To: Motor design
Subject: Kick-off, 2 kW AC servo motor with holding brake and encoder

Our drives brand sells online to small machine builders and retrofitters. They want a motor to go with the 230 V drive they already buy from us, for belt axes, feed screws and vertical slides. We plan 20,000 a year, at a works cost of no more than €210.

**Output.** 6.37 N·m continuous at 3000 rpm in a 40 °C room, 19.1 N·m peak, and up to 5000 rpm without load. The drive supplies 11.6 A continuous and 34.8 A peak per phase.

**Holding.** With power off, the shaft must hold 6.37 N·m over the brake's whole life. The drive's brake output is 24 V ±10%. A vertical load must not drop at power-up.

**Feedback.** 2500 pulses per turn and an index, as three differential pairs plus 5 V supply: eight wires. For the first 0.4 s after power-up the drive can read rotor pole signals on the same pairs.

**Fit.** IEC FF115 flange, 100 mm square: 95 h7 pilot 3 mm high, four 9 mm holes on a 115 mm circle, bolts tightened from the motor's side. Plain shaft 19 h6, 40 mm long, ending 45 mm from the mounting face, with an M6 centre thread. A belt may pull 490 N across the middle of the shaft end. Customers' cables have an M23 power plug and small bayonet plugs with two and eight poles.

**Room.** At most 330 mm long with the shaft, 100 mm from the shaft's centre line to the top of the sockets, and elsewhere within the flange's square. At most 9.5 kg, so that one person can fit it.

**Surroundings.** Coolant spray and dust: IP65.

**Delivery and returns.** Motors travel singly by parcel and must work after a 0.8 m drop in their carton. Encoder faults are the likeliest return, so our bench must be able to change the encoder without disturbing the winding or the drive end.

Processes and suppliers are open.

## Design

## What the numbers ask for

Continuous torque sets the heat, peak torque sets the joints, and the belt sets the front bearing. At 11.6 A the motor must give 6.37 / 11.6 = 0.55 N·m per ampere. The flange limits the body to about 99 mm square, so length is the main freedom.

## How long to make the iron

I take a 92 mm stator with a 44 mm bore and a 100 mm stack. Rated torque then asks a shear of 6.37 / (2π × 0.022² × 0.1) = 21 kN/m² at the bore. A 70 mm stack would save 30 mm, but needs 1.43 times the current. The shorter coils win back only a quarter of the resistance, so copper loss rises by half. The 330 mm limit leaves room for the longer stack.

Eight poles run at 200 Hz at 3000 rpm. With twelve teeth, cogging repeats every 15°, so the magnets stand in two rows 7.5° apart. Both rows use the same sheets: the rear pack is turned over on its key.

## One closed ring, wound by a needle

Twelve separately wound teeth would hold more copper. A closed ring needs a 2.2 mm lane for the needle, which costs each coil side about 2.2 × 15.7 / 2 = 17 mm². But the ring has no joints in its outer rim, and one die cuts both bore and outline. The cost aim decides for the ring.

Each tooth carries 92 turns of 0.67 mm wire, with four coils in parallel per phase. Each wire sees 2.9 A on 0.353 mm², or 8.2 A/mm². That is high without a fan. At about 0.39 Ω per hot phase the copper gives 3 × 11.6² × 0.39 = 157 W.

The stator has 200 sheets of 0.5 mm M400-50A. The rotor's flux is steady, so 100 sheets of 1 mm DC01 serve there. PET liners and PBT-GF30 caps and wedges insulate the coils.

## Getting heat out through a sealed skin

A fan would add length and a part that coolant and dust can stop. The stator instead sits in a bored 6063 extrusion. A casting 135 mm long would gain 1.2 mm of wall at 0.5° of draft, where the extrusion is about 3 mm thick between bore and corner channels. Those channels let a key reach the flange bolts.

The shrink fit is 0.1 mm. Aluminium outgrows steel by about 0.001 mm per kelvin at 92 mm, so the fit is gone near 115 °C, which is also my estimate for the frame at rated load. Epoxy therefore bonds the stack; peak torque puts only 0.014 N/mm² on it.

The shields and encoder cover are A380 die castings, with draft on their walls and 0.5 mm of stock on the main turned faces. Milling the front shield would start from a 1.6 kg block each time. Four M5 × 180 screws clamp the frame through the extrusion's own holes.

## A rotor that stays together

The sixteen NdFeB magnets are glued to octagonal cores under a 0.3 mm glass band. At 5000 rpm each 14.5 g magnet pulls about 76 N, which is 6.4 N/mm² in the band even if the glue carries nothing. The running gap is 0.6 mm. Two 4 mm keys carry peak torque from the cores to the C45 shaft, at about 12 N/mm² on their sides.

## Belt pull and parcel drops

The belt acts 40.5 mm ahead of the front bearing, and the bearings stand 185.5 mm apart. The front one takes 490 × 226 / 185.5 = 597 N, the rear one 107 N. A 6205, rated at 14 kN, lasts about 50,000 h at 3000 rpm under that load and the 150 N of its preload spring. Bending at the 19 mm shoulder is 490 × 20 / 673 = 15 N/mm².

The rear 6203 floats against a 150 N wave spring. That spring alone would let a rotor of about 1.8 kg shift at 8.5 g, so a stainless retainer clamps the front bearing.

## Where the brake goes

Behind the rear bearing, the brake would lengthen the shaft towards the encoder and send its torque through the whole frame. I put it in the front shield, which bolts straight to the machine. The price is that changing a brake means stripping the motor.

Six springs of 68 N press a disc between two steel faces at 32 mm mean radius: 6 × 68 × 0.4 × 2 × 0.032 = 10.4 N·m. A 24 V, 18 W coil lifts the armature over 0.2 mm. At 21.6 V and hot I estimate a pull of at least 610 N against 408 N of spring. The body is pressed and sintered, which forms the coil well without cutting; the armature and plate are stamped and ground.

## Knowing the poles before the brake lifts

An absolute encoder would know the rotor's position, but the drive reads only incremental signals. I use a 625-line reflective disc, interpolated to 2500 pulses, and three Hall latches over an eight-pole ring. The board is to send the latches' signals on the three pairs for the first 0.4 s, but the latches and its other chips aren't in the model yet.

The encoder sits on a 1:10 taper at the shaft's rear end. A 0.3 mm leaf spring stops its body turning. A plastic barrier slows heat from the shield, but the electronics must still stand 125 °C.

## Leads that part with the shield

Tinned copper rings in a moulded tray join the coils. Three blades on them enter receptacles in the rear shield as it closes, so no power lead has to be soldered inside the motor. The power socket's earth lead has its own M4 screw. The brake and encoder sockets have short pigtails that plug in through the holes under them.

## Sealing

FKM O-rings of 1.5 mm cord, squeezed 20%, seal the three frame joints, and others lie under the sockets. The shaft has an NBR lip seal in the cooler flange. The tie screws run outside the seals.

## Order of assembly and service

The wound stator is bonded into the housing. The front shield is built up with its bearing and brake, then pressed onto the finished rotor by the bearing's inner ring while the shaft itself is supported, so no force passes through the balls. The housing, the rear shield, the tie screws and the shaft seal follow.

The encoder comes next, then its cover and the two small sockets. Direct current holds the rotor while the hub is turned to its index and drawn into the taper. At the returns bench, the encoder socket, cover, dust cap, two stay screws and centre screw release it, and an M5 screw jacks the hub out. The M4 centre screw passes through that M5 thread, so repeated removal needs a trial.

## Check against the brief

- **Continuous torque at 40 °C:** to be tested. A frame near 115 °C will burn a hand, so it has a hot-surface label on both sides, and the manual must tell machine builders to keep it out of reach. There is no winding sensor, so the drive's overload trip is set to this motor's 11.6 A. Before release, the trip must be proved to act before the winding overheats.
- **Peak torque and current:** to be tested. I estimate 0.6 N·m per ampere hot, against 0.55 needed. Saturation at 34.8 A may take that 9%, so the torque there must be worked out with the iron's magnetising curve before release.
- **5000 rpm:** to be tested. The band carries 6.4 N/mm², where glass-epoxy tape bears several hundred, and the voltage is about 0.6 × 524 / √3 = 181 V, under the drive's 230 V.
- **Holding 6.37 N·m:** to be tested. The worst corner is a friction of 0.28 with the gap worn to 0.4 mm, and asks for 6.37 / (0.28 × 2 × 0.032) = 356 N. Springs of 61 N would press with 340 N there and hold 6.1 N·m. The 68 N springs lose 27 N to the wear and press with 381 N, which holds 381 × 0.28 × 2 × 0.032 = 6.8 N·m. That leaves little to spare and 0.28 is a guess, so holding must be tested on worn brakes before release.
- **Brake release at 24 V −10%:** to be tested. At a 0.4 mm gap a 14 W coil of 0.335 mm wire would pull 355 N, too little for the springs' 381 N. Wire of 0.355 mm in the same room gives 1.12 times the ampere-turns, so 355 × 1.12² = 445 N, or about 420 N after losses in the iron and a warmer coil. That is still thin, so the pull must be measured on a hot, worn brake at 21.6 V. The coil draws 0.8 A at 26.4 V, and the brief gives no current for the drive's brake output, so this must be confirmed before release.
- **No drop at power-up:** to be tested with the drive, once the encoder board has its chips.
- **Feedback:** missed as it stands, since the board's chips, the optical sensor among them, are still to be chosen. The sensor, the interpolation, the three latches, the line driver and the change of signals after 0.4 s must be worked out for 125 °C and laid out on the board, which in the model carries only its plug's header.
- **Flange, shaft and plugs:** met, with a 95 h7 pilot 3 mm high, four 9 mm holes on 115 mm, a 19 h6 shaft end 40 mm long with its M6 thread, an M23 socket and bayonet sockets of two and eight poles.
- **Belt pull:** met. With 597 N on it, the front bearing has a fatigue life of about 50,000 h. The shaft's 15 N/mm², even tripled by the shoulder's notch, is 45 N/mm², where C45 bears about 250 in rotating bending.
- **Size:** met, at 295 mm long of 330, 88 mm above the shaft's centre of 100, and otherwise within 100 mm square.
- **Mass:** met, at 8.2 kg of 9.5.
- **IP65 and the 0.8 m drop:** to be tested. The tall power socket is the exposed spot, so the carton must hold it clear of its walls. NBR stands about 100 °C; if the flange runs hotter at the shaft seal, that seal must be FKM too.
- **Encoder change:** to be tested. It is done at the rear end alone, but the jacking thread needs its trial, and setting the poles needs a direct-current supply.
- **€210:** not costed; the parts and the work must be priced at 20,000 a year before tools are ordered. The closed stator ring, die-cast shields, extruded housing and plug-in phase leads serve it.

design.py (build123d, millimetres) builds the pieces and their assembly, and ends with product, the parts list, where each made piece names the folder of its shop programs. Its other words: bodies: what moves as one, the first standing still; joins: how the copies of a body hold; joints: a tree, each at 0 in the pose drawn; after: joints that move first; flexible: thin and springy; stops: copies that meet at the end of a range; springs: their two ends; cables: drawn only; order: each copy with the way it comes from, and how far; show: about six seconds of the product at work; stands: false if it is held, hung or bolted down; mounted: what a wall, door or bench holds; in_place: wound, tied or threaded where it sits; yearly: how many are made in a year; spec: the ratings, loads, sizes and flows of such a product; drives: what moves each axis; tools: tool points with their payload. Part 1 of 3:

FILE: design.py
"""AC servo motor, 2 kW, 6.37 N m at 3000 rpm, flange 100, with holding brake and incremental encoder.

Motor frame: z runs along the shaft from the mounting face to the rear, y is up.
Sizes that end in _Z are places on that axis. Profiles are lists of (radius, z).
"""

from functools import cache
from math import atan2, cos, degrees, radians, sin, sqrt, tan

from build123d import *


# ---- Frame
SHAFT_HEIGHT = 50
FLANGE, FLANGE_THICK, FLANGE_CORNER = 100, 10, 3
BARREL = 330  # radius of the two bowed sides
CHANNEL, CHANNEL_RADIUS, CHANNEL_EDGE = 32, 9, 1.5  # corner channels, which let a key reach the mounting bolts
CHANNEL_AT_FLANGE, CHANNEL_RADIUS_AT_FLANGE = 32.4, 8.7  # seats an ISO 7089 M8 washer
BODY_HALF = 49.55
HOUSING_Z, REAR_Z, COVER_Z, LENGTH = 52, 187, 216, 250
STOCK = 0.5  # on the castings' machined faces
SKIN_DRAFT, CORE_DRAFT = 0.5, 2
LEAD_IN = 0.5
TIE_AT = (-27.4, 43.8)  # the four tie screws stand like a pinwheel
TIE_HOLE, TIE_LEAD, TIE_THREAD_Z = 5.5, 7, 24
TIE_THREAD, TIE_THREAD_LENGTH, TIE_SHANK, TIE_LENGTH = 5, 16, 4.48, 180  # M5 rolled on a shank of its pitch diameter
TIE_HEAD, TIE_HEAD_HEIGHT, TIE_KEY, TIE_KEY_DEPTH = 8.5, 5, 4, 2.8  # head as ISO 4762

# ---- Front shield; mates with IEC 60072 FF115
PILOT, PILOT_HEIGHT, BOLT_CIRCLE, BOLT_HOLE = 95, 3, 115, 9
POCKET_IN, POCKET_OUT, POCKET_WIDTH, POCKET_DEPTH = 29, 42.5, 22, 16
WALL = 3
SEAL_D, SEAL_WIDTH, SEAL_TRACK = 35, 7, 24
CLIP_WAY = 34.2  # passes the opened circlip, and the press's support for the bearing's inner ring
SPIGOT_LENGTH, SPIGOT_BORE, SPIGOT_PLAY = 5.5, 85.6, 0.04
FRONT_SEAT, STATOR_D, COVER_SEAT = 94, 92, 62
CORD, GROOVE_DEPTH, GROOVE_WIDTH, GROOVE_START = 1.5, 1.2, 2, 1.5  # O-rings, squeezed 20%, and their grooves
MOUTH, MOUTH_LENGTH = 0.55, 1.5  # a 20 degree lead-in, wider than the O-ring that enters it
PAD_TOP, PAD_BLEND = 55.5, 0.5
BRAKE_SOCKET_Z, POWER_SOCKET_Z = 32.5, 201.5
SIGNAL_PAD, SIGNAL_HOLE, SIGNAL_SCREWS = 27.5, 15, 20.6
POWER_PAD, POWER_HOLE, POWER_SCREWS = 28.6, 19.5, 22.6

# ---- Bearings: bore, outside, width
FRONT_BEARING, REAR_BEARING, ENCODER_BEARING = (25, 52, 15), (17, 40, 12), (10, 19, 5)
FRONT_BEARING_Z, REAR_BEARING_Z = 8, 195
BEARING_GRIP, BEARING_PLAY = 0.006, 0.016  # k5 on the shaft, H7 in the shields
WAVE_SPRING_ROOM = 2.5
RETAINER_Z, RETAINER_THICK, RETAINER_BORE, RETAINER_D = FRONT_BEARING_Z + FRONT_BEARING[2], 1.5, 44, 86.7
NIP = 0.2  # the front bearing stands proud of its hub, so that the brake's screws clamp even the narrowest ring

# ---- Brake: 6 springs x 68 N x 0.4 x 2 faces x 32 mm = 10.4 N m, and still 6.8 at a friction of 0.28 and twice the new gap.
# Hot and at 21.6 V the coil pulls at least 610 N over the new gap, and about 420 N against the springs' 381 over twice that gap
BRAKE_Z, BRAKE_D, BRAKE_BORE, BRAKE_LENGTH = RETAINER_Z + RETAINER_THICK, 87, 32, 24
BRAKE_CIRCLE, BRAKE_ANGLE = 78.5, 75  # fixing screws; springs and spacers follow at 30 degree steps
DOWEL_D, DOWEL_LENGTH, DOWEL_SUNK, DOWEL_PLAY, DOWEL_ANGLE = 4, 16, 8, 0.2, 345  # clocks retainer and brake
BRAKE_COIL_IN, BRAKE_COIL_OUT, BRAKE_WELL, POTTING, POTTING_SUNK = 24, 35, 18.5, 1, 0.3
CARRIER_FLOOR, LEAD_NOTCH, SPRING_POCKET, SPRING_WELL = 1, 9, 5.4, 12
BRAKE_HEADER, BRAKE_HEADER_Y, BRAKE_PLUG_OUT = (6.4, 6.5, 4.6), 36.1, 2
SPRING_D, SPRING_WIRE, SPRING_COILS, SPRING_FREE = 5, 1, 7, 15.2
AIR_GAP, ARMATURE_THICK, DISC_THICK, PLATE_THICK = 0.2, 3.8, 4, 2.8  # all ground; spacers ground to suit set the gap
DISC_D, LINING_BORE, DISC_RELIEF, DISC_BOSS, DISC_LENGTH = 70, 58, 0.3, 48, 6.5
ARMATURE_BORE, PLATE_BORE, SPACER_D, SCREW_NOTCH = 33, 50, 6, 8
HUB_Z, HUB_LENGTH, HUB_BORE, HUB_TEETH, HUB_ROOT, HUB_TIP = 53, 9, 31, 12, 18.5, 20.5
POLE_Z = BRAKE_Z + BRAKE_LENGTH
WELL_Z = POLE_Z - BRAKE_WELL
ARMATURE_Z = POLE_Z + AIR_GAP
DISC_Z = ARMATURE_Z + ARMATURE_THICK
PLATE_Z = DISC_Z + DISC_THICK
SPRING_FITTED = SPRING_WELL + AIR_GAP

# ---- Stator: 12 teeth, 92 turns of 0.67 wire each, four coils in parallel to a phase, in star; 0.6 N m per ampere when hot.
# A needle winds the closed ring: beside its lane a coil side has 58 mm2, which the enamelled wire fills to 66%
STACK_Z, STACK, STATOR_GAUGE = 72, 100, 0.5
TEETH, TOOTH_WIDTH, STATOR_BORE, SHRINK_FIT = 12, 7, 44, 0.1
SLOT_OPENING, SHOE_TIP, SHOE_ROOT, TOOTH_ROOT, SLOT_CORNER, SLOT_CROWN = 2.5, 22.9, 24.2, 40.9, 0.6, 10
INTERLOCK_D, STATOR_INTERLOCK, ROTOR_INTERLOCK = 2, 36, 16  # half-sheared pegs lock each sheet into the next; their radii
INTERLOCK_SLOT = 2.3  # length of the radial slots in a pack's last sheet, whose flanks grip the pegs
PIN_D, PIN_LENGTH, PIN_GRIP, PIN_PLAY = 3, 6, 0.02, 0.1  # guides the stack into the hot housing and clocks it
LINER, CUFF, LIP = 0.35, 2.8, 1.9  # the cuffs and the lips over the shoes give 3 mm of creepage to the core
WEDGE_IN, WEDGE_HEAD, WEDGE_WEB = 23.5, 1, 1  # closes the slot and parts the two phases in it
COIL_IN, COIL_OUT, NEEDLE_LANE = 24.6, 40.3, 2.2
SADDLE_HEIGHT, SADDLE_RADIUS, CAP_IN, CAP_HEIGHT, CAP_WALL, CAP_WIDTH = 4.5, 1.5, 22.6, 11, 1.3, 14
TRAY_IN, TRAY_RIM, TRAY_OUT, TRAY_FLOOR, TRAY_DEPTH = 22.5, 36, 42.6, 1.5, 4
BUS_THICK, BUS_HEIGHT, BUS_PLAY, BUS_START, BUS_SWEEP = 0.8, 3, 0.2, 274, 352
PHASES = "WUV"  # from tooth to tooth: U, V, W turn the shaft clockwise, seen from its end (IEC 60034-8)
BUS_RADIUS = {"N": 24.8, "W": 28, "V": 31.2, "U": 34.4}
FORK_ANGLE, FORK_WIDTH, FORK_HEIGHT, FORK_SLOT, FORK_DEPTH = 10, 3.4, 7, 0.8, 2.5  # each coil end is hot-crimped in a fork
END_HOLE, END_INSET = 1.2, 0.85  # a coil end rises beside its ring
BLADE_ANGLE = {"W": 76, "V": 102, "U": 88}
BLADE_WIDTH, BLADE_HEIGHT, BLADE_TIP = 4.8, 14.5, 1  # mates with an IEC 61210 receptacle 4.8 x 0.8
RECEPTACLE, RECEPTACLE_Z, BARREL_D = (2.4, 6, 10), 193, 3
PLUG_WALL, PLUG_BACK, PLUG_GRIP, PLUG_RADIUS, PLUG_ANGLE, PLUG_EAR = 1.2, 1.5, 3, 30.5, 54, 7  # the phase plug
STACK_END_Z = STACK_Z + STACK
PIN_Z, PIN_NOTCH_Y = STACK_END_Z - 3, PIN_LENGTH - BODY_HALF + 0.2
STATOR_COUNT = round(STACK / STATOR_GAUGE)
TOOTH_PITCH = 360 / TEETH
LINER_LENGTH = STACK + 2 * CUFF
TRAY_Z = STACK_END_Z + CAP_HEIGHT
BUS_Z = TRAY_Z + TRAY_FLOOR
PLUG_Z = RECEPTACLE_Z + RECEPTACLE[2]

# ---- Rotor: 8 poles, north and south in turn, in two rows; the rear core lies the other way up on its key, which skews it
POLES, ROWS, SKEW = 8, 2, 7.5
CORE_FLATS, CORE_BORE, ROTOR_GAUGE = 35, 26, 1
MAGNET_WIDTH, MAGNET_THICK, MAGNET_EDGE, BAND = 13.5, 3.6, 1.3, 0.3
BALANCE_D, BALANCE_BORE, BALANCE_WIDTH = 41, CORE_BORE - 0.03, 6  # tight when hot too
KEY, KEY_LENGTH, KEYWAY_FLOOR, KEYWAY_TOP, KEY_PLAY = 4, 45, 10.5, 14.8, 0.1  # DIN 6885
PRESS_FIT = 0.04
ROW_SHEETS = round(STACK / ROWS / ROTOR_GAUGE)
KEYS_Z = [STACK_Z + (row + 0.5) * STACK / ROWS for row in range(ROWS)]
FIRST_POLE = 180 / POLES - SKEW / 2

# ---- Shaft; its end mates with a 19 h6 coupling, with a protected centre hole M6 x 16
SHAFT_D, SHAFT_OUT, SHAFT_SEAT = 19, 45, 40
SHAFT_END_Z, COLLAR_D = 211, 34
CLIP_GROOVE, CLIP_WIDTH, CLIP_THICK = 23.9, 1.3, 1.2  # DIN 471
CLIP_Z = FRONT_BEARING_Z - CLIP_THICK
TAPER_D, TAPER_LENGTH, TAPER = 9.25, 10, 0.1  # 1:10 seat of the encoder
MARK_FROM, MARK_TO, MARK_DEPTH, MARK_ANGLE = 5.5, 7.5, 0.2, 80  # three notches of the face driver

# ---- Rear shield
REAR_LENGTH, REAR_DRAFT = COVER_Z - REAR_Z, 1.2
EAR_THICK, NOTCH_SIDE, NOTCH_FLOOR = 7, 21, 38.5
SLOTS, SLOT_PITCH, SLOT_WIDTH, SLOT_START, SLOT_DRAFT = 7, 5.35, 2.2, 3, 1.5
DRUM_IN, DRUM_OUT, END_WALL, CENTRE_BORE = 36, 39.5, 4, 31
EARTH_RADIUS, EARTH_ANGLE, EARTH_Z, LUG_THICK, WASHER_THICK = 30, 24, 201, 0.8, 0.5
COVER_CIRCLE, COVER_LUG, COVER_LUG_THICK = 79, 9, 4

# ---- Encoder cover and encoder: 625 reflecting lines, interpolated to 2500 pulses
COVER_D, COVER_WALL, COVER_PAD_TOP, ENCODER_SOCKET_Z = 67.5, 2.5, 35, 234.5
PRY_X, PRY_WIDTH, PRY_DEPTH = 32.3, 8, 1.5  # two notches for a screwdriver
BARRIER_D, BARRIER_BORE, BARRIER_THICK, BARRIER_PAD, BARRIER_PAD_D = 55.2, 27, 1.3, 3, 6.6
SLEEVE_D, SLEEVE_LENGTH, SLEEVE_GRIP = 5, 4.5, 0.08  # steel sleeves carry the stay screws' load through the barrier
STAY_CIRCLE, STAY_THICK, STAY_IN, STAY_OUT = 48.5, 0.3, 21.5, 24.5  # the torque spring
ENCODER_D, ENCODER_NOSE, NOSE_LENGTH, ENCODER_LENGTH, ENCODER_CIRCLE = 42, 24, 7, 11, 35
CODE_DISC_D, CODE_DISC_THICK, TRACK_RADIUS = 28, 1, 7.95  # 318 lines to the inch, as the sensor reads them
CODE_DISC_BORE, CENTRING_PLAY = 10, 0.2  # the disc is pushed true under a microscope, to 0.003, before its glue is cured
POLE_RING, HALL_RADIUS = (14, 26, 1.5), 11  # three Hall latches read its eight poles through the glass
SETTING_SLOT, SETTING_DEPTH = 1.5, 0.6  # turns the hub to the rotor's poles
PRELOAD_ROOM = 1  # for a wave washer between the outer rings
SENSOR_HEIGHT, SENSOR_GAP = 1, 0.9
BOARD_D, BOARD_BORE, BOARD_THICK, HEADER_Y = 41, 8.5, 1.6, 14
BOARD_NOTCH, BOARD_NOTCH_Y, CAP_KEY = 3, -20, 1.6  # the dust cap goes on one way only
DUST_CAP_GRIP, DUST_CAP_HEIGHT, DUST_CAP_WALL = 3, 11, 1.5
BARB, BARB_LENGTH, BARB_WIDTH = 0.4, 1.5, 5
STAY_Z = COVER_Z + SLEEVE_LENGTH
ENCODER_Z = STAY_Z + STAY_THICK
BOARD_Z = ENCODER_Z + ENCODER_LENGTH
ENCODER_BEARING_Z = ENCODER_Z - NOSE_LENGTH + 1
CODE_DISC_Z = BOARD_Z - SENSOR_HEIGHT - SENSOR_GAP - CODE_DISC_THICK
ENCODER_HUB_END_Z = CODE_DISC_Z + CODE_DISC_THICK + 0.7

# ---- Sockets; the power socket mates with an M23 x 1 plug
SOCKET_FLANGE = 4.2
POWER_HEIGHT, POWER_COLLAR, POWER_RING_Y = 32.5, 15.3, 18.8
SIGNAL_HEIGHT, SIGNAL_COLLAR, SIGNAL_SHELL = 17, 7.5, 18.7
POWER_PINS, BRAKE_PINS, ENCODER_PINS = (4.5, 4, 45), (2.5, 2, 0), (3.6, 8, 22.5)  # radius, count, first angle
PIN_TAIL = 1

# ---- Rating label, and a hot-surface label on each side
LABEL_Z, LABEL_LENGTH, LABEL_HEIGHT, LABEL_THICK = 93, 51, 37, 0.15
WARNING_Z, WARNING_SIDE = 166, 30  # its middle, behind the rating label

# ---- Tapped holes: thread, tap drill, depth of thread, depth of drill
TIE_TAP, BRAKE_TAP, SOCKET_TAP = (5, 4.2, 11.6, 14), (4, 3.3, 10.5, 13), (3, 2.5, 6.8, 8)
COVER_TAP, EARTH_TAP, STAY_TAP = (4, 3.3, 7.5, 9.5), (4, 3.3, 8.5, 10.5), (3, 2.5, 8.3, 10)
SPACER_TAP, SHAFT_TAP, TAPER_TAP = (3, 2.5, 10, 12), (6, 5, 16, 21), (4, 3.3, 23, 26)
PLUG_TAP = (3, 2.5, 7.3, 8.5)
DRILL_POINT, JIG_POINT = 140, 118


# ======== Shared sketches

def polar(radius, angle):
    return (radius * cos(radians(angle)), radius * sin(radians(angle)))


def slope(angle):
    return tan(radians(angle))


def ring_of(radius, count, first=0):
    return [polar(radius, first + k * 360 / count) for k in range(count)]


def square_of(pitch, middle=0):
    return [(x * pitch / 2, middle + y * pitch / 2) for x, y in ((1, 1), (-1, 1), (-1, -1), (1, -1))]


def pinwheel(x, y):
    return [(x, y), (-y, x), (-x, -y), (y, -x)]


def section(profile):
    """A profile as a face, to be revolved about z."""
    with BuildSketch(Plane.XZ) as half:
        with BuildLine():
            Polyline(*profile, close=True)
        make_face()
    return half.sketch


def annulus(inner, outer, z=0):
    with BuildSketch(Plane.XY.offset(z)) as ring:
        Circle(outer / 2)
        Circle(inner / 2, mode=Mode.SUBTRACT)
    return ring.sketch


def tapped(thread, drill, thread_depth, drill_depth):
    """A blind tapped hole, from its mouth toward +z."""
    tip = drill_depth + drill / 2 / slope(DRILL_POINT / 2)
    with BuildPart() as hole:
        revolve(section([(0, 0), (thread / 2, 0), (thread / 2, thread_depth), (drill / 2, thread_depth),
                         (drill / 2, drill_depth), (0, tip)]), Axis.Z)
    return hole.part


def drilled(diameter, depth):
    """A blind hole with a jig drill's point, from its mouth toward +z."""
    with BuildPart() as hole:
        revolve(section([(0, 0), (diameter / 2, 0), (diameter / 2, depth), (0, depth + diameter / 2 / slope(JIG_POINT / 2))]), Axis.Z)
    return hole.part


def core_pin(diameter, depth, draft=CORE_DRAFT):
    """A cored lead, from its mouth toward +z."""
    with BuildPart() as pin:
        Cone(diameter / 2, diameter / 2 - depth * slope(draft), depth, align=(Align.CENTER, Align.CENTER, Align.MIN))
    return pin.part


def forward(points, z):
    """Places on a face that looks to the rear, pointing into it."""
    return [Location((x, y, z), (180, 0, 0)) for x, y in points]


def downward(points, y):
    """Places (x, z) on a face that looks up, pointing into it."""
    return [Location((x, y, z), (90, 0, 0)) for x, z in points]


def level(y, z):
    """A plane that looks up, with its origin over the axis."""
    return Plane((0, y, z), x_dir=(1, 0, 0), z_dir=(0, 1, 0))


def bow(half, y):
    """How far the bowed side stands from the middle at height y."""
    return half - BARREL + sqrt(BARREL**2 - y**2)


def barrel(half, z):
    """The frame's outline: flat above and below, bowed at the sides."""
    x = bow(half, half)
    with BuildSketch(Plane.XY.offset(z)) as outline:
        with BuildLine():
            ThreePointArc((x, -half), (half, 0), (x, half))
            Line((x, half), (-x, half))
            ThreePointArc((-x, half), (-half, 0), (-x, -half))
            Line((-x, -half), (x, -half))
        make_face()
        fillet(outline.vertices(), FLANGE_CORNER)
    return outline.sketch


def corner(x, y, radius, z):
    """All that lies beyond x and y, with a round inner corner."""
    with BuildSketch(Plane.XY.offset(z)) as cut:
        with Locations((x, y)):
            RectangleRounded(40, 40, radius, align=Align.MIN)
    return cut.sketch


def channel_edges(part, middle_z):
    """The eight long edges where the channels meet the skin."""
    edges = [e for e in part.edges() if e.length > 20 and abs(e.center().Z - middle_z) < 3]
    return [e for e in edges if 31 < min(abs(e.center().X), abs(e.center().Y)) < 34 and max(abs(e.center().X), abs(e.center().Y)) > 46]


def spigot(seat, z, way):
    """Outside of a spigot with its O-ring groove, from the root at z to the tip."""
    r, root = (seat - SPIGOT_PLAY) / 2, seat / 2 - GROOVE_DEPTH
    steps = [(r, 0), (r, GROOVE_START), (root, GROOVE_START), (root, GROOVE_START + GROOVE_WIDTH),
             (r, GROOVE_START + GROOVE_WIDTH), (r, SPIGOT_LENGTH - LEAD_IN), (r - LEAD_IN, SPIGOT_LENGTH)]
    return [(radius, z + way * along) for radius, along in steps]


def spigot_cut(seat, z, way):
    """What the lathe takes from a joint face, its spigot and the spigot's tip."""
    tip = z + way * SPIGOT_LENGTH
    return [(80, z), *spigot(seat, z, way), (seat / 2 - 6, tip), (seat / 2 - 6, tip + way * 2), (80, tip + way * 2)]


def spigot_stock(seat, z, way):
    """Outside of a spigot as cast, from the root to the tip."""
    return [(seat / 2 + STOCK + 0.2, z + way * STOCK), (seat / 2 + STOCK, z + way * (SPIGOT_LENGTH + STOCK))]


def mouth(seat, z, way):
    """A bore's lead-in for an O-ring, from the joint face inward."""
    return [(seat / 2 + MOUTH, z), (seat / 2, z + way * MOUTH_LENGTH)]


def socket_pad(side, z):
    with BuildPart() as pad:
        with BuildSketch(level(PAD_TOP - 7, z)):
            RectangleRounded(side, side, 2.5)
        extrude(amount=7, taper=2.5)
        fillet(pad.faces().sort_by(Axis.Y)[-1].edges(), 0.4)
    return pad.part


def lead_way(diameter, z):
    """The cored hole under a socket."""
    with BuildPart() as way:
        with Locations(*downward([(0, z)], PAD_TOP)):
            add(core_pin(diameter, 17))
    return way.part


def screw_leads(pitch, z):
    """The cored leads of a socket's four screws."""
    with BuildPart() as leads:
        with Locations(*downward(square_of(pitch, z), PAD_TOP)):
            add(core_pin(SOCKET_TAP[1], SOCKET_TAP[2]))
    return leads.part


# ======== Front shield

SEAL_END_Z, HUB_FACE_Z = SEAL_WIDTH - PILOT_HEIGHT, RETAINER_Z - NIP
BRAKE_SCREWS, DOWEL_AT = ring_of(BRAKE_CIRCLE / 2, 3, BRAKE_ANGLE), polar(BRAKE_CIRCLE / 2, DOWEL_ANGLE)
BOLT_HOLES = ring_of(BOLT_CIRCLE / 2, 4, 45)
TIE_HOLES = pinwheel(*TIE_AT)
LOBES = TIE_HOLES + [(-x, y) for x, y in TIE_HOLES]
PILOT_PROFILE = [(PILOT / 2 - 0.01 - LEAD_IN, -PILOT_HEIGHT), (PILOT / 2 - 0.01, LEAD_IN - PILOT_HEIGHT), (PILOT / 2 - 0.01, 0)]
SEAL_BORE = [(SEAL_D / 2 + 0.3, -PILOT_HEIGHT), (SEAL_D / 2, 0.8 - PILOT_HEIGHT), (SEAL_D / 2, SEAL_END_Z),
             (CLIP_WAY / 2, SEAL_END_Z), (CLIP_WAY / 2, CLIP_Z)]
FRONT_SEAT_R = (FRONT_BEARING[1] + BEARING_PLAY) / 2
REGISTER_R, REGISTER_END_Z = BRAKE_D / 2 + 0.05, RETAINER_Z + 5
BEARING_BORE = [(REGISTER_R + LEAD_IN, REGISTER_END_Z), (REGISTER_R, REGISTER_END_Z - LEAD_IN), (REGISTER_R, HUB_FACE_Z),
                (FRONT_SEAT_R + LEAD_IN, HUB_FACE_Z), (FRONT_SEAT_R, HUB_FACE_Z - LEAD_IN), (FRONT_SEAT_R, FRONT_BEARING_Z),
                (RETAINER_BORE / 2 - 1, FRONT_BEARING_Z)]
HOUSING_SEAT = [*mouth(FRONT_SEAT, HOUSING_Z, -1), (FRONT_SEAT / 2, HOUSING_Z - SPIGOT_LENGTH - 0.5),
                (FRONT_SEAT / 2 - 1.5, HOUSING_Z - SPIGOT_LENGTH - 0.5)]


@cache
def brake_room():
    """The hollow of the front shield as cast, round the bearing hub, the pockets' backs and four bosses."""
    mouth_z, floor_z, hub_z = HOUSING_Z + STOCK, 1, HUB_FACE_Z + STOCK
    wall = FRONT_SEAT / 2 - 0.4
    with BuildPart() as room:
        revolve(section([(0, SEAL_END_Z + 1), (SEAL_D / 2 - 1, SEAL_END_Z + 1), (SEAL_D / 2 - 1, FRONT_BEARING_Z - 2),
                         (SEAL_D / 2 + 1.7, FRONT_BEARING_Z - 2), (SEAL_D / 2 + 2, SEAL_END_Z - 1),
                         (RETAINER_BORE / 2 - 0.3, SEAL_END_Z - 1), (RETAINER_BORE / 2, FRONT_BEARING_Z + STOCK),
                         (FRONT_SEAT_R - STOCK - 0.4, FRONT_BEARING_Z + STOCK), (FRONT_SEAT_R - STOCK + 0.2, hub_z),
                         (FRONT_SEAT_R + WALL, hub_z), (FRONT_SEAT_R + WALL + 0.8, floor_z + 1), (FRONT_SEAT_R + WALL + 1.8, floor_z),
                         (wall - 1.9, floor_z), (wall - 0.9, floor_z + 1), (wall, mouth_z), (0, mouth_z)]), Axis.Z)
        with BuildPart(mode=Mode.PRIVATE) as pocket_back:
            for radius, height in ((POCKET_OUT + 1.4, POCKET_DEPTH - PILOT_HEIGHT + WALL - 1), (wall + 2, FLANGE_THICK / 2)):
                with BuildSketch():
                    Circle(radius)
                    Circle(FRONT_SEAT_R + 1, mode=Mode.SUBTRACT)
                    Rectangle(POCKET_WIDTH + 2 * WALL, FLANGE, align=(Align.CENTER, Align.MAX), mode=Mode.INTERSECT)
                extrude(amount=height, taper=CORE_DRAFT)
        with PolarLocations(0, 3):
            add(pocket_back.part, mode=Mode.SUBTRACT)
        with BuildPart(mode=Mode.PRIVATE) as boss:  # its rib ends in a lip that centres the brake
            with BuildSketch():
                with Locations((FRONT_SEAT_R + 1, 0)):
                    Rectangle(22, 5.5, align=(Align.MIN, Align.CENTER))
            extrude(amount=REGISTER_END_Z, taper=CORE_DRAFT)
            revolve(section([(0, hub_z), (REGISTER_R - STOCK - 0.2, hub_z), (REGISTER_R - STOCK, REGISTER_END_Z), (0, REGISTER_END_Z)]),
                    Axis.Z, mode=Mode.SUBTRACT)
            with Locations((BRAKE_CIRCLE / 2 - 0.2, 0)):
                add(core_pin(9.6, hub_z))
        with PolarLocations(0, 3, BRAKE_ANGLE):
            add(boss.part, mode=Mode.SUBTRACT)
        with PolarLocations(0, 1, DOWEL_ANGLE):
            add(boss.part, mode=Mode.SUBTRACT)
    return room.part


@cache
def front_casting():
    face_z = HOUSING_Z + STOCK
    with BuildPart() as casting:
        extrude(barrel(FLANGE / 2, -STOCK), face_z + STOCK, taper=SKIN_DRAFT)
        with BuildPart(mode=Mode.PRIVATE) as channel:
            loft([corner(CHANNEL_AT_FLANGE, CHANNEL_AT_FLANGE, CHANNEL_RADIUS_AT_FLANGE, FLANGE_THICK),
                  corner(CHANNEL, CHANNEL, CHANNEL_RADIUS, face_z)], ruled=True)
        with PolarLocations(0, 4):
            add(channel.part, mode=Mode.SUBTRACT)
        fillet(channel_edges(casting.part, (FLANGE_THICK + face_z) / 2), CHANNEL_EDGE)
        revolve(section([(0, -PILOT_HEIGHT), (PILOT / 2 + STOCK, -PILOT_HEIGHT), (PILOT / 2 + STOCK + 0.2, -STOCK), (0, -STOCK)]), Axis.Z)
        add(socket_pad(SIGNAL_PAD, BRAKE_SOCKET_Z))
        fillet(casting.edges(Select.NEW), PAD_BLEND)
        add(brake_room(), mode=Mode.SUBTRACT)
        add(lead_way(SIGNAL_HOLE, BRAKE_SOCKET_Z), mode=Mode.SUBTRACT)
        add(screw_leads(SIGNAL_SCREWS, BRAKE_SOCKET_Z), mode=Mode.SUBTRACT)
        # cored seal seat
        revolve(section([(0, -PILOT_HEIGHT), (SEAL_D / 2 - STOCK + 0.2, -PILOT_HEIGHT), (SEAL_D / 2 - STOCK - 0.2, SEAL_END_Z - STOCK),
                         (SEAL_D / 2 - 1, SEAL_END_Z - STOCK), (SEAL_D / 2 - 1, SEAL_END_Z + 1), (0, SEAL_END_Z + 1)]), Axis.Z, mode=Mode.SUBTRACT)
        # three pockets in the pilot
        with BuildPart(mode=Mode.PRIVATE) as pocket:
            with BuildSketch(Plane.XY.offset(-PILOT_HEIGHT)) as opening:
                Circle(POCKET_OUT)
                Circle(POCKET_IN, mode=Mode.SUBTRACT)
                Rectangle(POCKET_WIDTH, FLANGE, align=(Align.CENTER, Align.MAX), mode=Mode.INTERSECT)
                fillet(opening.vertices(), 1.5)
            extrude(amount=POCKET_DEPTH, taper=CORE_DRAFT)
            fillet(pocket.faces().sort_by(Axis.Z)[-1].edges(), 0.8)
        with PolarLocations(0, 3):
            add(pocket.part, mode=Mode.SUBTRACT)
        # cored leads for the drills; all eight lobes are cored, and four of them tapped
        with Locations(*[(x, y, -STOCK) for x, y in BOLT_HOLES]):
            add(core_pin(BOLT_HOLE - 0.6, FLANGE_THICK + STOCK), mode=Mode.SUBTRACT)
        with Locations(*forward(LOBES, face_z)):
            add(core_pin(TIE_LEAD, face_z - TIE_THREAD_Z, 0.7), mode=Mode.SUBTRACT)
        with Locations(*forward(LOBES, TIE_THREAD_Z)):
            add(core_pin(TIE_TAP[1] - 0.05, TIE_THREAD_Z - 7, 1), mode=Mode.SUBTRACT)
        with Locations(*forward([*BRAKE_SCREWS, DOWEL_AT], HUB_FACE_Z + STOCK)):
            add(core_pin(BRAKE_TAP[1] - 0.1, BRAKE_TAP[3], 1.5), mode=Mode.SUBTRACT)
    return casting.part


def make_front_shield():
    with BuildPart() as shield:
        add(front_casting())
        revolve(section([(PILOT_PROFILE[0][0], -5), *PILOT_PROFILE, (80, 0), (80, -5)]), Axis.Z, mode=Mode.SUBTRACT)
        revolve(section([(0, -PILOT_HEIGHT), *SEAL_BORE, (0, CLIP_Z)]), Axis.Z, mode=Mode.SUBTRACT)
        revolve(section([(0, REGISTER_END_Z), *BEARING_BORE, (0, FRONT_BEARING_Z)]), Axis.Z, mode=Mode.SUBTRACT)
        revolve(section([(0, HOUSING_Z + 2), (80, HOUSING_Z + 2), (80, HOUSING_Z), *HOUSING_SEAT, (0, HOUSING_SEAT[-1][1])]), Axis.Z, mode=Mode.SUBTRACT)
        with BuildSketch():
            with Locations(*BOLT_HOLES):
                Circle(BOLT_HOLE / 2)
        extrude(amount=FLANGE_THICK, mode=Mode.SUBTRACT)
        with Locations(*forward(TIE_HOLES, TIE_THREAD_Z)):
            add(tapped(*TIE_TAP), mode=Mode.SUBTRACT)
        with Locations(*forward(BRAKE_SCREWS, HUB_FACE_Z)):
            add(tapped(*BRAKE_TAP), mode=Mode.SUBTRACT)
        with Locations(*forward([DOWEL_AT], HUB_FACE_Z)):
            add(drilled(DOWEL_D - PIN_GRIP, BRAKE_TAP[3]), mode=Mode.SUBTRACT)
        with Locations(*downward(square_of(SIGNAL_SCREWS, BRAKE_SOCKET_Z), PAD_TOP)):
            add(tapped(*SOCKET_TAP), mode=Mode.SUBTRACT)
    return shield.part


# ======== Stator housing

HOUSING_LENGTH, EXTRUDED_BORE = REAR_Z - HOUSING_Z, 88
HOUSING_BORE = [*mouth(STATOR_D, HOUSING_LENGTH, -1), (STATOR_D / 2, STACK_Z - HOUSING_Z), (EXTRUDED_BORE / 2 - 0.5, STACK_Z - HOUSING_Z)]


def housing_section():
    with BuildSketch() as profile:
        add(barrel(BODY_HALF, 0))
        with PolarLocations(0, 4):
            add(corner(CHANNEL, CHANNEL, CHANNEL_RADIUS, 0), mode=Mode.SUBTRACT)
        fillet([v for v in profile.vertices() if max(abs(v.X), abs(v.Y)) > 46], CHANNEL_EDGE)
        Circle(EXTRUDED_BORE / 2, mode=Mode.SUBTRACT)
        with Locations(*LOBES):  # four for the tie screws, four to even the wall
            Circle(TIE_HOLE / 2, mode=Mode.SUBTRACT)
    return profile.sketch


def make_stator_housing():
    with BuildPart() as housing:
        extrude(housing_section(), HOUSING_LENGTH)
        revolve(section([(EXTRUDED_BORE / 2, 0), *spigot(FRONT_SEAT, 0, -1), (EXTRUDED_BORE / 2, -SPIGOT_LENGTH)]), Axis.Z)
        revolve(section([(0, HOUSING_LENGTH), *HOUSING_BORE, (0, HOUSING_BORE[-1][1])]), Axis.Z, mode=Mode.SUBTRACT)
        with BuildSketch(level(-BODY_HALF, PIN_Z - HOUSING_Z)):
            Circle((PIN_D - PIN_GRIP) / 2)
        extrude(amount=PIN_LENGTH, mode=Mode.SUBTRACT)
    return housing.part


TIE_SHANK_AND_HEAD = [(TIE_SHANK / 2, -0.3), (TIE_SHANK / 2 + 0.3, 0), (TIE_HEAD / 2, 0), (TIE_HEAD / 2, TIE_HEAD_HEIGHT - LEAD_IN),
                      (TIE_HEAD / 2 - LEAD_IN, TIE_HEAD_HEIGHT), (0, TIE_HEAD_HEIGHT)]


def make_tie_screw():
    thread_end = TIE_THREAD_LENGTH - TIE_LENGTH
    with BuildPart() as screw:
        revolve(section([(0, -TIE_LENGTH), (TIE_SHANK / 2, -TIE_LENGTH), (TIE_THREAD / 2, 0.2 - TIE_LENGTH), (TIE_THREAD / 2, thread_end),
                         (TIE_SHANK / 2, thread_end), *TIE_SHANK_AND_HEAD]), Axis.Z)
        with BuildSketch(Plane.XY.offset(TIE_HEAD_HEIGHT)):
            RegularPolygon(TIE_KEY / 2, 6, major_radius=False)
        extrude(amount=-TIE_KEY_DEPTH, mode=Mode.SUBTRACT)
    return screw.part


# ======== Rear shield

REAR_SEAT_R, REAR_HUB_Z = (REAR_BEARING[1] + BEARING_PLAY) / 2, REAR_BEARING_Z - REAR_Z - 1.5
REAR_FLOOR_Z = REAR_BEARING_Z + REAR_BEARING[2] + WAVE_SPRING_ROOM - REAR_Z
REAR_BORE = [(REAR_SEAT_R + LEAD_IN, REAR_HUB_Z), (REAR_SEAT_R, REAR_HUB_Z + LEAD_IN), (REAR_SEAT_R, REAR_FLOOR_Z), (CENTRE_BORE / 2 - 1, REAR_FLOOR_Z)]
COVER_SCREWS, STAY_SCREWS = ring_of(COVER_CIRCLE / 2, 4, 45), ring_of(STAY_CIRCLE / 2, 2)
EARTH_AT = polar(EARTH_RADIUS, EARTH_ANGLE)
PLUG_SCREWS, PLUG_SEAT_Z = [polar(PLUG_RADIUS, angle) for angle in (PLUG_ANGLE, 180 - PLUG_ANGLE)], PLUG_Z + PLUG_BACK - REAR_Z


@cache
def lead_room():
    """The hollow of the rear shield as cast: a drum round the bearing hub, and a chamber under the power socket."""
    mouth_z, floor_z = -SPIGOT_LENGTH - STOCK, REAR_LENGTH - END_WALL
    with BuildPart() as room:
        revolve(section([(0, mouth_z), (SPIGOT_BORE / 2 + 0.6, mouth_z), (SPIGOT_BORE / 2 + 0.3, -STOCK), (DRUM_IN + 0.8, -STOCK),
                         (DRUM_IN, floor_z - 1), (DRUM_IN - 1, floor_z), (REAR_SEAT_R + 5, floor_z), (REAR_SEAT_R + 4, floor_z - 1),
                         (REAR_SEAT_R + 3.4, REAR_HUB_Z), (REAR_SEAT_R - STOCK + 0.2, REAR_HUB_Z), (REAR_SEAT_R - STOCK - 0.4, REAR_FLOOR_Z - STOCK),
                         (0, REAR_FLOOR_Z - STOCK)]), Axis.Z)
        with BuildSketch(Plane.XY.offset(-STOCK)) as chamber:
            Circle(SPIGOT_BORE / 2 + 0.2)
            with Locations((0, 27)):
                Rectangle(36, 20, align=(Align.CENTER, Align.MIN), mode=Mode.INTERSECT)
            fillet(chamber.vertices(), 2)
        extrude(amount=floor_z + STOCK, taper=REAR_DRAFT)
        with Locations(*[(x, y, -STOCK) for x, y in ring_of(DRUM_IN - 0.5, 4, 45)]):  # bays under the cover's screws
            add(core_pin(14, 17.5))
        with Locations(*forward([EARTH_AT], floor_z + 1)):
            add(core_pin(9.4, floor_z + 1 - EARTH_Z + REAR_Z), mode=Mode.SUBTRACT)
        with BuildSketch(Plane.XY.offset(floor_z + 1)):
            with PolarLocations(EARTH_RADIUS, 1, EARTH_ANGLE):
                Rectangle(16, 4)
        extrude(amount=EARTH_Z - REAR_Z - floor_z, taper=CORE_DRAFT, mode=Mode.SUBTRACT)
        with Locations((*EARTH_AT, EARTH_Z - REAR_Z)):
            add(core_pin(EARTH_TAP[1] - 0.1, EARTH_TAP[3]))
        with Locations(*forward([(x * 1.02, y) for x, y in STAY_SCREWS], floor_z + 1)):
            add(core_pin(8, 10), mode=Mode.SUBTRACT)
        with Locations(*forward(PLUG_SCREWS, floor_z + 1)):
            add(core_pin(PLUG_EAR + 0.4, floor_z + 1 - PLUG_SEAT_Z), mode=Mode.SUBTRACT)
    return room.part


@cache
def rear_casting():
    end_z, tip_z = REAR_LENGTH + STOCK, REAR_LENGTH + SPIGOT_LENGTH + STOCK
    opens = (end_z + STOCK) * slope(REAR_DRAFT)
    with BuildPart() as casting:
        extrude(barrel(BODY_HALF, -STOCK), end_z + STOCK, taper=REAR_DRAFT)
        with BuildPart(mode=Mode.PRIVATE) as channel:
            loft([corner(CHANNEL, CHANNEL, CHANNEL_RADIUS, -STOCK), corner(CHANNEL - opens, CHANNEL - opens, CHANNEL_RADIUS, end_z)], ruled=True)
        with PolarLocations(0, 4):
            add(channel.part, mode=Mode.SUBTRACT)
        fillet(channel_edges(casting.part, REAR_LENGTH / 2), CHANNEL_EDGE)
        # a notch behind each ear, for the tie screw's head
        with BuildPart(mode=Mode.PRIVATE) as notch:
            loft([corner(NOTCH_FLOOR, NOTCH_SIDE, 1.5, EAR_THICK), corner(NOTCH_FLOOR - opens, NOTCH_SIDE - opens, 1.5, end_z)], ruled=True)
        with PolarLocations(0, 4):
            add(notch.part, mode=Mode.SUBTRACT)
        # cooling ribs on both sides and underneath
        with BuildPart(mode=Mode.PRIVATE) as slots:
            with BuildSketch(Plane.XY.offset(end_z)):
                with Locations(*[(DRUM_OUT - 0.5, (k - (SLOTS - 1) / 2) * SLOT_PITCH) for k in range(SLOTS)]):
                    RectangleRounded(20, SLOT_WIDTH + 2 * (end_z - SLOT_START) * slope(SLOT_DRAFT), 1.2, align=(Align.MIN, Align.CENTER))
            extrude(amount=SLOT_START - end_z, taper=SLOT_DRAFT)
        with PolarLocations(0, 3, 180, 270):
            add(slots.part, mode=Mode.SUBTRACT)
        # the four shoulders are cored from behind
        with BuildSketch(Plane.XY.offset(end_z)):
            with PolarLocations(0, 4):
                with Locations((40.2, -24.5)):
                    RectangleRounded(10.5, 8, 2)
        extrude(amount=END_WALL - end_z, taper=CORE_DRAFT, mode=Mode.SUBTRACT)
        revolve(section([(0, -STOCK), *spigot_stock(STATOR_D, 0, -1), (0, -SPIGOT_LENGTH - STOCK)]), Axis.Z)
        revolve(section([(0, end_z), *spigot_stock(COVER_SEAT, REAR_LENGTH, 1), (0, tip_z)]), Axis.Z)
        add(socket_pad(POWER_PAD, POWER_SOCKET_Z - REAR_Z))
        add(lead_room(), mode=Mode.SUBTRACT)
        add(lead_way(POWER_HOLE, POWER_SOCKET_Z - REAR_Z), mode=Mode.SUBTRACT)
        add(screw_leads(POWER_SCREWS, POWER_SOCKET_Z - REAR_Z), mode=Mode.SUBTRACT)
        # seat of the heat barrier, and the way through for the encoder
        revolve(section([(0, tip_z), (BARRIER_D / 2 + 0.55, tip_z), (BARRIER_D / 2 + 0.25, REAR_LENGTH), (CENTRE_BORE / 2 + 0.4, REAR_LENGTH),
                         (CENTRE_BORE / 2, REAR_FLOOR_Z - STOCK), (0, REAR_FLOOR_Z - STOCK)]), Axis.Z, mode=Mode.SUBTRACT)
        with Locations(*forward(COVER_SCREWS, end_z)):
            add(core_pin(COVER_TAP[1] - 0.1, COVER_TAP[3]), mode=Mode.SUBTRACT)
    return casting.part


def make_rear_shield():
    with BuildPart() as shield:
        add(rear_casting())
        revolve(section(spigot_cut(STATOR_D, 0, -1)), Axis.Z, mode=Mode.SUBTRACT)
        revolve(section(spigot_cut(COVER_SEAT, REAR_LENGTH, 1)), Axis.Z, mode=Mode.SUBTRACT)
        revolve(section([(0, REAR_HUB_Z), *REAR_BORE, (0, REAR_FLOOR_Z)]), Axis.Z, mode=Mode.SUBTRACT)
        with BuildSketch():
            with Locations(*TIE_HOLES):
                Circle(TIE_HOLE / 2)
        extrude(amount=EAR_THICK, mode=Mode.SUBTRACT)
        with Locations(*forward(COVER_SCREWS, REAR_LENGTH)):
            add(tapped(*COVER_TAP), mode=Mode.SUBTRACT)
        with Locations(*forward(STAY_SCREWS, REAR_LENGTH)):
            add(tapped(*STAY_TAP), mode=Mode.SUBTRACT)
        with Locations((*EARTH_AT, EARTH_Z - REAR_Z)):
            add(tapped(*EARTH_TAP), mode=Mode.SUBTRACT)
        with Locations(*[(x, y, PLUG_SEAT_Z) for x, y in PLUG_SCREWS]):
            add(tapped(*PLUG_TAP), mode=Mode.SUBTRACT)
        with Locations(*downward(square_of(POWER_SCREWS, POWER_SOCKET_Z - REAR_Z), PAD_TOP)):
            add(tapped(*SOCKET_TAP), mode=Mode.SUBTRACT)
    return shield.part


# ======== Encoder cover

COVER_LENGTH, COVER_DRAFT, COVER_HOLE, COVER_WAY = LENGTH - COVER_Z, 1.5, 4.5, 15
COVER_BORE = [*mouth(COVER_SEAT, 0, 1), (COVER_SEAT / 2, SPIGOT_LENGTH + 0.3), (COVER_SEAT / 2 - 7, SPIGOT_LENGTH + 0.3)]


@cache
def cover_casting():
    with BuildPart() as casting:
        with BuildSketch(Plane.XY.offset(-STOCK)):
            Circle(COVER_D / 2)
        extrude(amount=COVER_LENGTH + STOCK, taper=COVER_DRAFT)
        fillet(casting.edges().sort_by(Axis.Z)[-1], 3)
        with BuildSketch(Plane.XY.offset(-STOCK)):
            with PolarLocations(COVER_CIRCLE / 2 - 5, 4, 45):
                SlotCenterToCenter(10, COVER_LUG)
        extrude(amount=COVER_LUG_THICK + STOCK, taper=CORE_DRAFT)
        with BuildSketch(Plane.XY.offset(-STOCK)):  # the socket's pad, with stock on top
            with Locations((0, COVER_PAD_TOP + STOCK + 0.7)):
                Rectangle(SIGNAL_PAD + 0.5, 12, align=(Align.CENTER, Align.MAX))
        extrude(amount=COVER_LENGTH - 2, taper=COVER_DRAFT)
        with BuildPart(mode=Mode.PRIVATE) as room:
            with BuildSketch(Plane.XY.offset(-STOCK)):
                Circle(COVER_SEAT / 2 - STOCK + 0.2)
            extrude(amount=COVER_LENGTH + STOCK - COVER_WALL, taper=COVER_DRAFT)
            fillet(room.edges().sort_by(Axis.Z)[-1], 1.5)
            with BuildSketch(Plane.XY.offset(COVER_LENGTH)):  # two ribs take the socket's screws
                with Locations(*[(side * (SIGNAL_SCREWS / 2 + 0.3), 29.3) for side in (1, -1)]):
                    Rectangle(7.5, 11)
            extrude(amount=SPIGOT_LENGTH + 0.3 - COVER_LENGTH, taper=COVER_DRAFT, mode=Mode.SUBTRACT)
        add(room.part, mode=Mode.SUBTRACT)
    return casting.part


def make_encoder_cover():
    with BuildPart() as cover:
        add(cover_casting())
        split(bisect_by=Plane.XY, keep=Keep.TOP)
        split(bisect_by=level(COVER_PAD_TOP, 0), keep=Keep.BOTTOM)
        revolve(section([(0, 0), *COVER_BORE, (0, COVER_BORE[-1][1])]), Axis.Z, mode=Mode.SUBTRACT)
        with BuildSketch():
            with Locations(*COVER_SCREWS):
                Circle(COVER_HOLE / 2)
        extrude(amount=COVER_LUG_THICK, mode=Mode.SUBTRACT)
        with BuildSketch():
            with PolarLocations(PRY_X, 2):
                RectangleRounded(10, PRY_WIDTH, 3, align=(Align.MIN, Align.CENTER))
        extrude(amount=PRY_DEPTH, mode=Mode.SUBTRACT)
        with BuildSketch(level(COVER_PAD_TOP, ENCODER_SOCKET_Z - COVER_Z)):
            Circle(COVER_WAY / 2)
        extrude(amount=-12, mode=Mode.SUBTRACT)
        with Locations(*downward(square_of(SIGNAL_SCREWS, ENCODER_SOCKET_Z - COVER_Z), COVER_PAD_TOP)):
            add(tapped(*SOCKET_TAP), mode=Mode.SUBTRACT)
    return cover.part


# ======== Shaft and rotor

SHOULDER_Z, COLLAR_Z, CORE_SEAT_Z = SHAFT_SEAT - SHAFT_OUT, HUB_Z + HUB_LENGTH, STACK_Z - BALANCE_WIDTH
END_R, FRONT_R, REAR_R = SHAFT_D / 2 - 0.003, (FRONT_BEARING[0] + BEARING_GRIP) / 2, (REAR_BEARING[0] + BEARING_GRIP) / 2
HUB_R, CORE_R = (HUB_BORE + PRESS_FIT) / 2, (CORE_BORE + PRESS_FIT) / 2
DRIVE_END = [(END_R - LEAD_IN, -SHAFT_OUT), (END_R, LEAD_IN - SHAFT_OUT), (END_R, SHOULDER_Z - 0.6), (END_R + 0.6, SHOULDER_Z),
             (SEAL_TRACK / 2 - 0.7, SHOULDER_Z), (SEAL_TRACK / 2, SHOULDER_Z + 1.5), (SEAL_TRACK / 2, SEAL_END_Z),
             (FRONT_R, SEAL_END_Z + 1), (FRONT_R, RETAINER_Z), (15 - LEAD_IN, RETAINER_Z), (15, RETAINER_Z + LEAD_IN),
             (15, HUB_Z - 1.5), (HUB_R, HUB_Z), (HUB_R, COLLAR_Z), (COLLAR_D / 2, COLLAR_Z)]
REAR_END = [(REAR_R - 1, SHAFT_END_Z), (REAR_R - LEAD_IN, SHAFT_END_Z - LEAD_IN), (REAR_R - LEAD_IN, SHAFT_END_Z - 2.5),
            (REAR_R, SHAFT_END_Z - 3.5), (REAR_R, REAR_BEARING_Z), (11 - LEAD_IN, REAR_BEARING_Z), (11, REAR_BEARING_Z - LEAD_IN),
            (11, STACK_END_Z + BALANCE_WIDTH + 2), (CORE_R - LEAD_IN, STACK_END_Z + BALANCE_WIDTH + 2),
            (CORE_R, STACK_END_Z + BALANCE_WIDTH + 0.5), (CORE_R, CORE_SEAT_Z), (COLLAR_D / 2, CORE_SEAT_Z)]
CENTRE_HOLE = [(6, -SHAFT_OUT), (4.7, 0.75 - SHAFT_OUT), (4.2, 1.6 - SHAFT_OUT), (4.2, 5.5 - SHAFT_OUT)]
TAPER_HOLE = [(TAPER_D / 2, SHAFT_END_Z), ((TAPER_D - (TAPER_LENGTH + 1) * TAPER) / 2, SHAFT_END_Z - TAPER_LENGTH - 1)]


def make_shaft():
    with BuildPart() as shaft:
        revolve(section([(0, -SHAFT_OUT), *DRIVE_END, *REAR_END[::-1], (0, SHAFT_END_Z)]), Axis.Z)
        extrude(annulus(CLIP_GROOVE, COLLAR_D, CLIP_Z), CLIP_WIDTH, mode=Mode.SUBTRACT)
        with BuildSketch(Plane.YZ.offset(KEYWAY_FLOOR)):
            with Locations(*[(0, z) for z in KEYS_Z]):
                SlotOverall(KEY_LENGTH, KEY, rotation=90)
        extrude(amount=KEY, mode=Mode.SUBTRACT)
        for hole in (CENTRE_HOLE, TAPER_HOLE):
            revolve(section([(0, hole[0][1]), *hole, (0, hole[-1][1])]), Axis.Z, mode=Mode.SUBTRACT)
        with Locations((0, 0, -SHAFT_OUT)):
            add(tapped(*SHAFT_TAP), mode=Mode.SUBTRACT)
        with Locations(*forward([(0, 0)], SHAFT_END_Z)):
            add(tapped(*TAPER_TAP), mode=Mode.SUBTRACT)
        with BuildPart(mode=Mode.PRIVATE) as mark:
            with BuildSketch(Plane.YZ.offset(MARK_FROM)):
                with Locations((0, -SHAFT_OUT)):
                    RegularPolygon(MARK_DEPTH, 4)
            extrude(amount=MARK_TO - MARK_FROM)
        with PolarLocations(0, 3, MARK_ANGLE):
            add(mark.part, mode=Mode.SUBTRACT)
    return shaft.part


ROTOR_INTERLOCKS = ring_of(ROTOR_INTERLOCK, POLES // 2, FIRST_POLE + 180 / POLES)

def lamination(outline, gauge, interlocks, pierced):
    """A sheet with pegs sheared half out of it; a pack's last sheet has radial slots for them instead."""
    with BuildPart() as sheet:
        extrude(outline, gauge)
        with BuildSketch():
            with Locations(*[Location((x, y), degrees(atan2(y, x))) for x, y in interlocks]):
                if pierced:
                    SlotOverall(INTERLOCK_SLOT, INTERLOCK_D)
                else:
                    Circle(INTERLOCK_D / 2)
        extrude(amount=gauge if pierced else gauge / 2, mode=Mode.SUBTRACT)
        if not pierced:
            with BuildSketch(Plane.XY.offset(gauge)):
                with Locations(*interlocks):
                    Circle(INTERLOCK_D / 2)
            extrude(amount=gauge / 2)
    return sheet.part


def rotor_outline():
    with BuildSketch() as outline:
        RegularPolygon(CORE_FLATS / 2, POLES, major_radius=False, rotation=FIRST_POLE + 180 / POLES)
        Circle(CORE_BORE / 2, mode=Mode.SUBTRACT)
        Rectangle(KEYWAY_TOP, KEY + KEY_PLAY, align=(Align.MIN, Align.CENTER), mode=Mode.SUBTRACT)
    return outline.sketch


def make_rotor_lamination():
    return lamination(rotor_outline(), ROTOR_GAUGE, ROTOR_INTERLOCKS, False)


def make_rotor_end_lamination():
    return lamination(rotor_outline(), ROTOR_GAUGE, ROTOR_INTERLOCKS, True)


def make_magnet():
    half = MAGNET_WIDTH / 2
    with BuildPart() as magnet:
        with BuildSketch():
            with BuildLine():
                Polyline((MAGNET_EDGE, half), (0, half), (0, -half), (MAGNET_EDGE, -half))
                ThreePointArc((MAGNET_EDGE, -half), (MAGNET_THICK, 0), (MAGNET_EDGE, half))
            make_face()
        extrude(amount=STACK / ROWS)
    return magnet.part


def make_magnet_band():
    inside = CORE_FLATS + 2 * MAGNET_THICK
    with BuildPart() as band:
        extrude(annulus(inside, inside + 2 * BAND), STACK)
    return band.part


def make_balance_ring():
    with BuildPart() as ring:
        extrude(annulus(BALANCE_BORE, BALANCE_D), BALANCE_WIDTH)
        chamfer(ring.edges().filter_by(GeomType.CIRCLE), LEAD_IN)
    return ring.part


# ======== Stator

def slot_side(x):
    """Half the width of a slot, at x along its middle line."""
    return x * slope(TOOTH_PITCH / 2) - TOOTH_WIDTH / 2 / cos(radians(TOOTH_PITCH / 2))


def beside_tooth(along, across):
    """A point given from a tooth's middle line, as seen from the middle line of the slot beside it."""
    c, s = polar(1, TOOTH_PITCH / 2)
    return (along * c + across * s, along * s - across * c)


def mirrored(half):
    return [(x, -y) for x, y in half] + [(x, y) for x, y in half[::-1] if y]


# The slot's floor stands square to each tooth, so that the wire lies in even layers.
SHOE_BACK = [(SHOE_TIP, SLOT_OPENING / 2), (SHOE_ROOT, slot_side(SHOE_ROOT))]
SLOT_FLOOR = [beside_tooth(TOOTH_ROOT, TOOTH_WIDTH / 2), (TOOTH_ROOT / cos(radians(TOOTH_PITCH / 2)), 0)]
SLOT_OUTLINE = mirrored([(STATOR_BORE / 2 - 1, SLOT_OPENING / 2), *SHOE_BACK, *SLOT_FLOOR])
SHOE_WAY = (Vector(SHOE_BACK[1]) - Vector(SHOE_BACK[0])).normalized()
LINER_PATH = mirrored([tuple(Vector(SHOE_BACK[1]) - LIP * SHOE_WAY)[:2], SHOE_BACK[1], *SLOT_FLOOR])
LINER_RADII = [SLOT_CORNER, SLOT_CORNER, SLOT_CROWN, SLOT_CORNER, SLOT_CORNER]
STATOR_INTERLOCKS = ring_of(STATOR_INTERLOCK, TEETH)


def stator_outline():
    with BuildSketch(mode=Mode.PRIVATE) as slot:
        Polygon(*SLOT_OUTLINE, align=None)
        fillet(slot.vertices().group_by(Axis.X)[-2], SLOT_CORNER)
        fillet(slot.vertices().sort_by(Axis.X)[-1], SLOT_CROWN)
    with BuildSketch() as outline:
        Circle((STATOR_D + SHRINK_FIT) / 2)
        Circle(STATOR_BORE / 2, mode=Mode.SUBTRACT)
        with PolarLocations(0, TEETH, TOOTH_PITCH / 2):
            add(slot.sketch, mode=Mode.SUBTRACT)
        with Locations((0, PIN_NOTCH_Y)):
            Rectangle(PIN_D + PIN_PLAY, PIN_LENGTH, align=(Align.CENTER, Align.MAX), mode=Mode.SUBTRACT)
    return outline.sketch


def make_stator_lamination():
    return lamination(stator_outline(), STATOR_GAUGE, STATOR_INTERLOCKS, False)


def make_stator_end_lamination():
    return lamination(stator_outline(), STATOR_GAUGE, STATOR_INTERLOCKS, True)


def liner_section():
    with BuildSketch() as channel:
        with BuildLine():
            FilletPolyline(*LINER_PATH, radius=LINER_RADII)
            offset(amount=LINER, side=Side.LEFT)
        make_face()
    return channel.sketch


def make_slot_liner():
    with BuildPart() as liner:
        extrude(liner_section(), LINER_LENGTH, dir=(0, 0, 1))
    return liner.part


def on_lip(x):
    """Half the width between the liner's lips, at x along the slot's middle line."""
    return SLOT_OPENING / 2 + ((x - SHOE_TIP) * SHOE_WAY.Y - LINER) / SHOE_WAY.X


WEDGE_BACK, WEDGE_TIP = WEDGE_IN + WEDGE_HEAD, TOOTH_ROOT + 0.6
WEDGE_OUTLINE = mirrored([(WEDGE_IN, on_lip(WEDGE_IN)), (SHOE_ROOT, on_lip(SHOE_ROOT)), (WEDGE_BACK, on_lip(SHOE_ROOT)),
                          (WEDGE_BACK, WEDGE_WEB / 2), (WEDGE_TIP, WEDGE_WEB / 2)])


def make_slot_wedge():
    with BuildPart() as wedge:
        with BuildSketch():
            Polygon(*WEDGE_OUTLINE, align=None)
        extrude(amount=LINER_LENGTH)
    return wedge.part


def make_tooth_cap():
    """Its saddle stands between the liners' cuffs."""
    with BuildPart() as cap:
        with BuildSketch(Plane.YZ.offset(CAP_IN + CAP_WALL / 2)) as saddle:
            Rectangle(TOOTH_WIDTH, SADDLE_HEIGHT, align=(Align.CENTER, Align.MIN))
            fillet(saddle.vertices().group_by(Axis.Y)[-1], SADDLE_RADIUS)
        extrude(amount=TOOTH_ROOT - CAP_IN)
        with BuildSketch():
            with Locations((CAP_IN, 0)):
                Rectangle(COIL_IN - CAP_IN - 0.3, TOOTH_WIDTH, align=(Align.MIN, Align.CENTER))
            with Locations((TOOTH_ROOT, 0)):
                RectangleRounded(CAP_WALL, CAP_WIDTH, 0.5, align=(Align.MIN, Align.CENTER))
        extrude(amount=CAP_HEIGHT, taper=0.7)
        with BuildSketch():
            with Locations(((COIL_IN + COIL_OUT) / 2, 0)):
                RectangleRounded(COIL_OUT - COIL_IN, TOOTH_WIDTH - 2 * CAP_WALL, 0.5)
        extrude(amount=SADDLE_HEIGHT - 1.5, taper=CORE_DRAFT, mode=Mode.SUBTRACT)
    return cap.part


def make_coil():
    width, length = TOOTH_WIDTH + 2 * LINER, STACK + 2 * SADDLE_HEIGHT
    with BuildPart() as coil:
        for x in (COIL_IN, COIL_OUT):
            build = x * slope(TOOTH_PITCH / 2) - NEEDLE_LANE / 2 / cos(radians(TOOTH_PITCH / 2)) - width / 2
            with BuildSketch(Plane.YZ.offset(x)):
                RectangleRounded(width + 2 * build, length + 2 * build, SADDLE_RADIUS + build)
        loft(ruled=True)
        with BuildSketch(Plane.YZ):
            RectangleRounded(width, length, SADDLE_RADIUS)
        extrude(amount=COIL_OUT, mode=Mode.SUBTRACT)
    return coil.part


# where each coil's start and end come up through the link ring: (bus, angle)
COIL_ENDS = [(bus, k * TOOTH_PITCH + side * FORK_ANGLE) for k in range(TEETH) for bus, side in ((PHASES[k % 3], 1), ("N", -1))]


def strip(radius, width, height, z=0):
    """The section of a ring, to be revolved about z."""
    return section([(radius - width / 2, z), (radius + width / 2, z), (radius + width / 2, z + height), (radius - width / 2, z + height)])


def make_link_ring():
    top = TRAY_FLOOR + TRAY_DEPTH
    with BuildPart() as ring:
        revolve(section([(TRAY_IN, 0), (TRAY_OUT, 0), (TRAY_OUT, TRAY_FLOOR), (TRAY_RIM + 0.1, TRAY_FLOOR), (TRAY_RIM, top), (TRAY_IN + 0.1, top)]), Axis.Z)
        with BuildPart(mode=Mode.PRIVATE) as grooves:
            for radius in BUS_RADIUS.values():
                inner, outer = radius - (BUS_THICK + BUS_PLAY) / 2, radius + (BUS_THICK + BUS_PLAY) / 2
                revolve(section([(inner, TRAY_FLOOR), (outer, TRAY_FLOOR), (outer + 0.05, top), (inner - 0.05, top)]), Axis.Z, BUS_SWEEP + 1)
        with PolarLocations(0, 1, BUS_START - 0.5):
            add(grooves.part, mode=Mode.SUBTRACT)
        with Locations(*[polar(BUS_RADIUS[bus] - END_INSET, angle) for bus, angle in COIL_ENDS]):
            add(end_way(), mode=Mode.SUBTRACT)
        with BuildSketch():  # four lugs centre it between the tooth caps
            with PolarLocations(TRAY_OUT - 0.8, 4, TOOTH_PITCH / 2):
                RectangleRounded(1.2, 7.4, 0.5)
        extrude(amount=-3, taper=CORE_DRAFT)
    return ring.part


def end_way():
    """A coil end's funnel and hole in the link ring."""
    r, top = END_HOLE / 2, TRAY_FLOOR + TRAY_DEPTH
    with BuildPart() as way:
        revolve(section([(0, 0), (r + 0.4, 0), (r, TRAY_FLOOR), (r + 0.05, top), (0, top)]), Axis.Z)
    return way.part


def forks(bus):
    """Their angles from the start of the ring."""
    return sorted((angle - BUS_START) % 360 for name, angle in COIL_ENDS if name == bus)
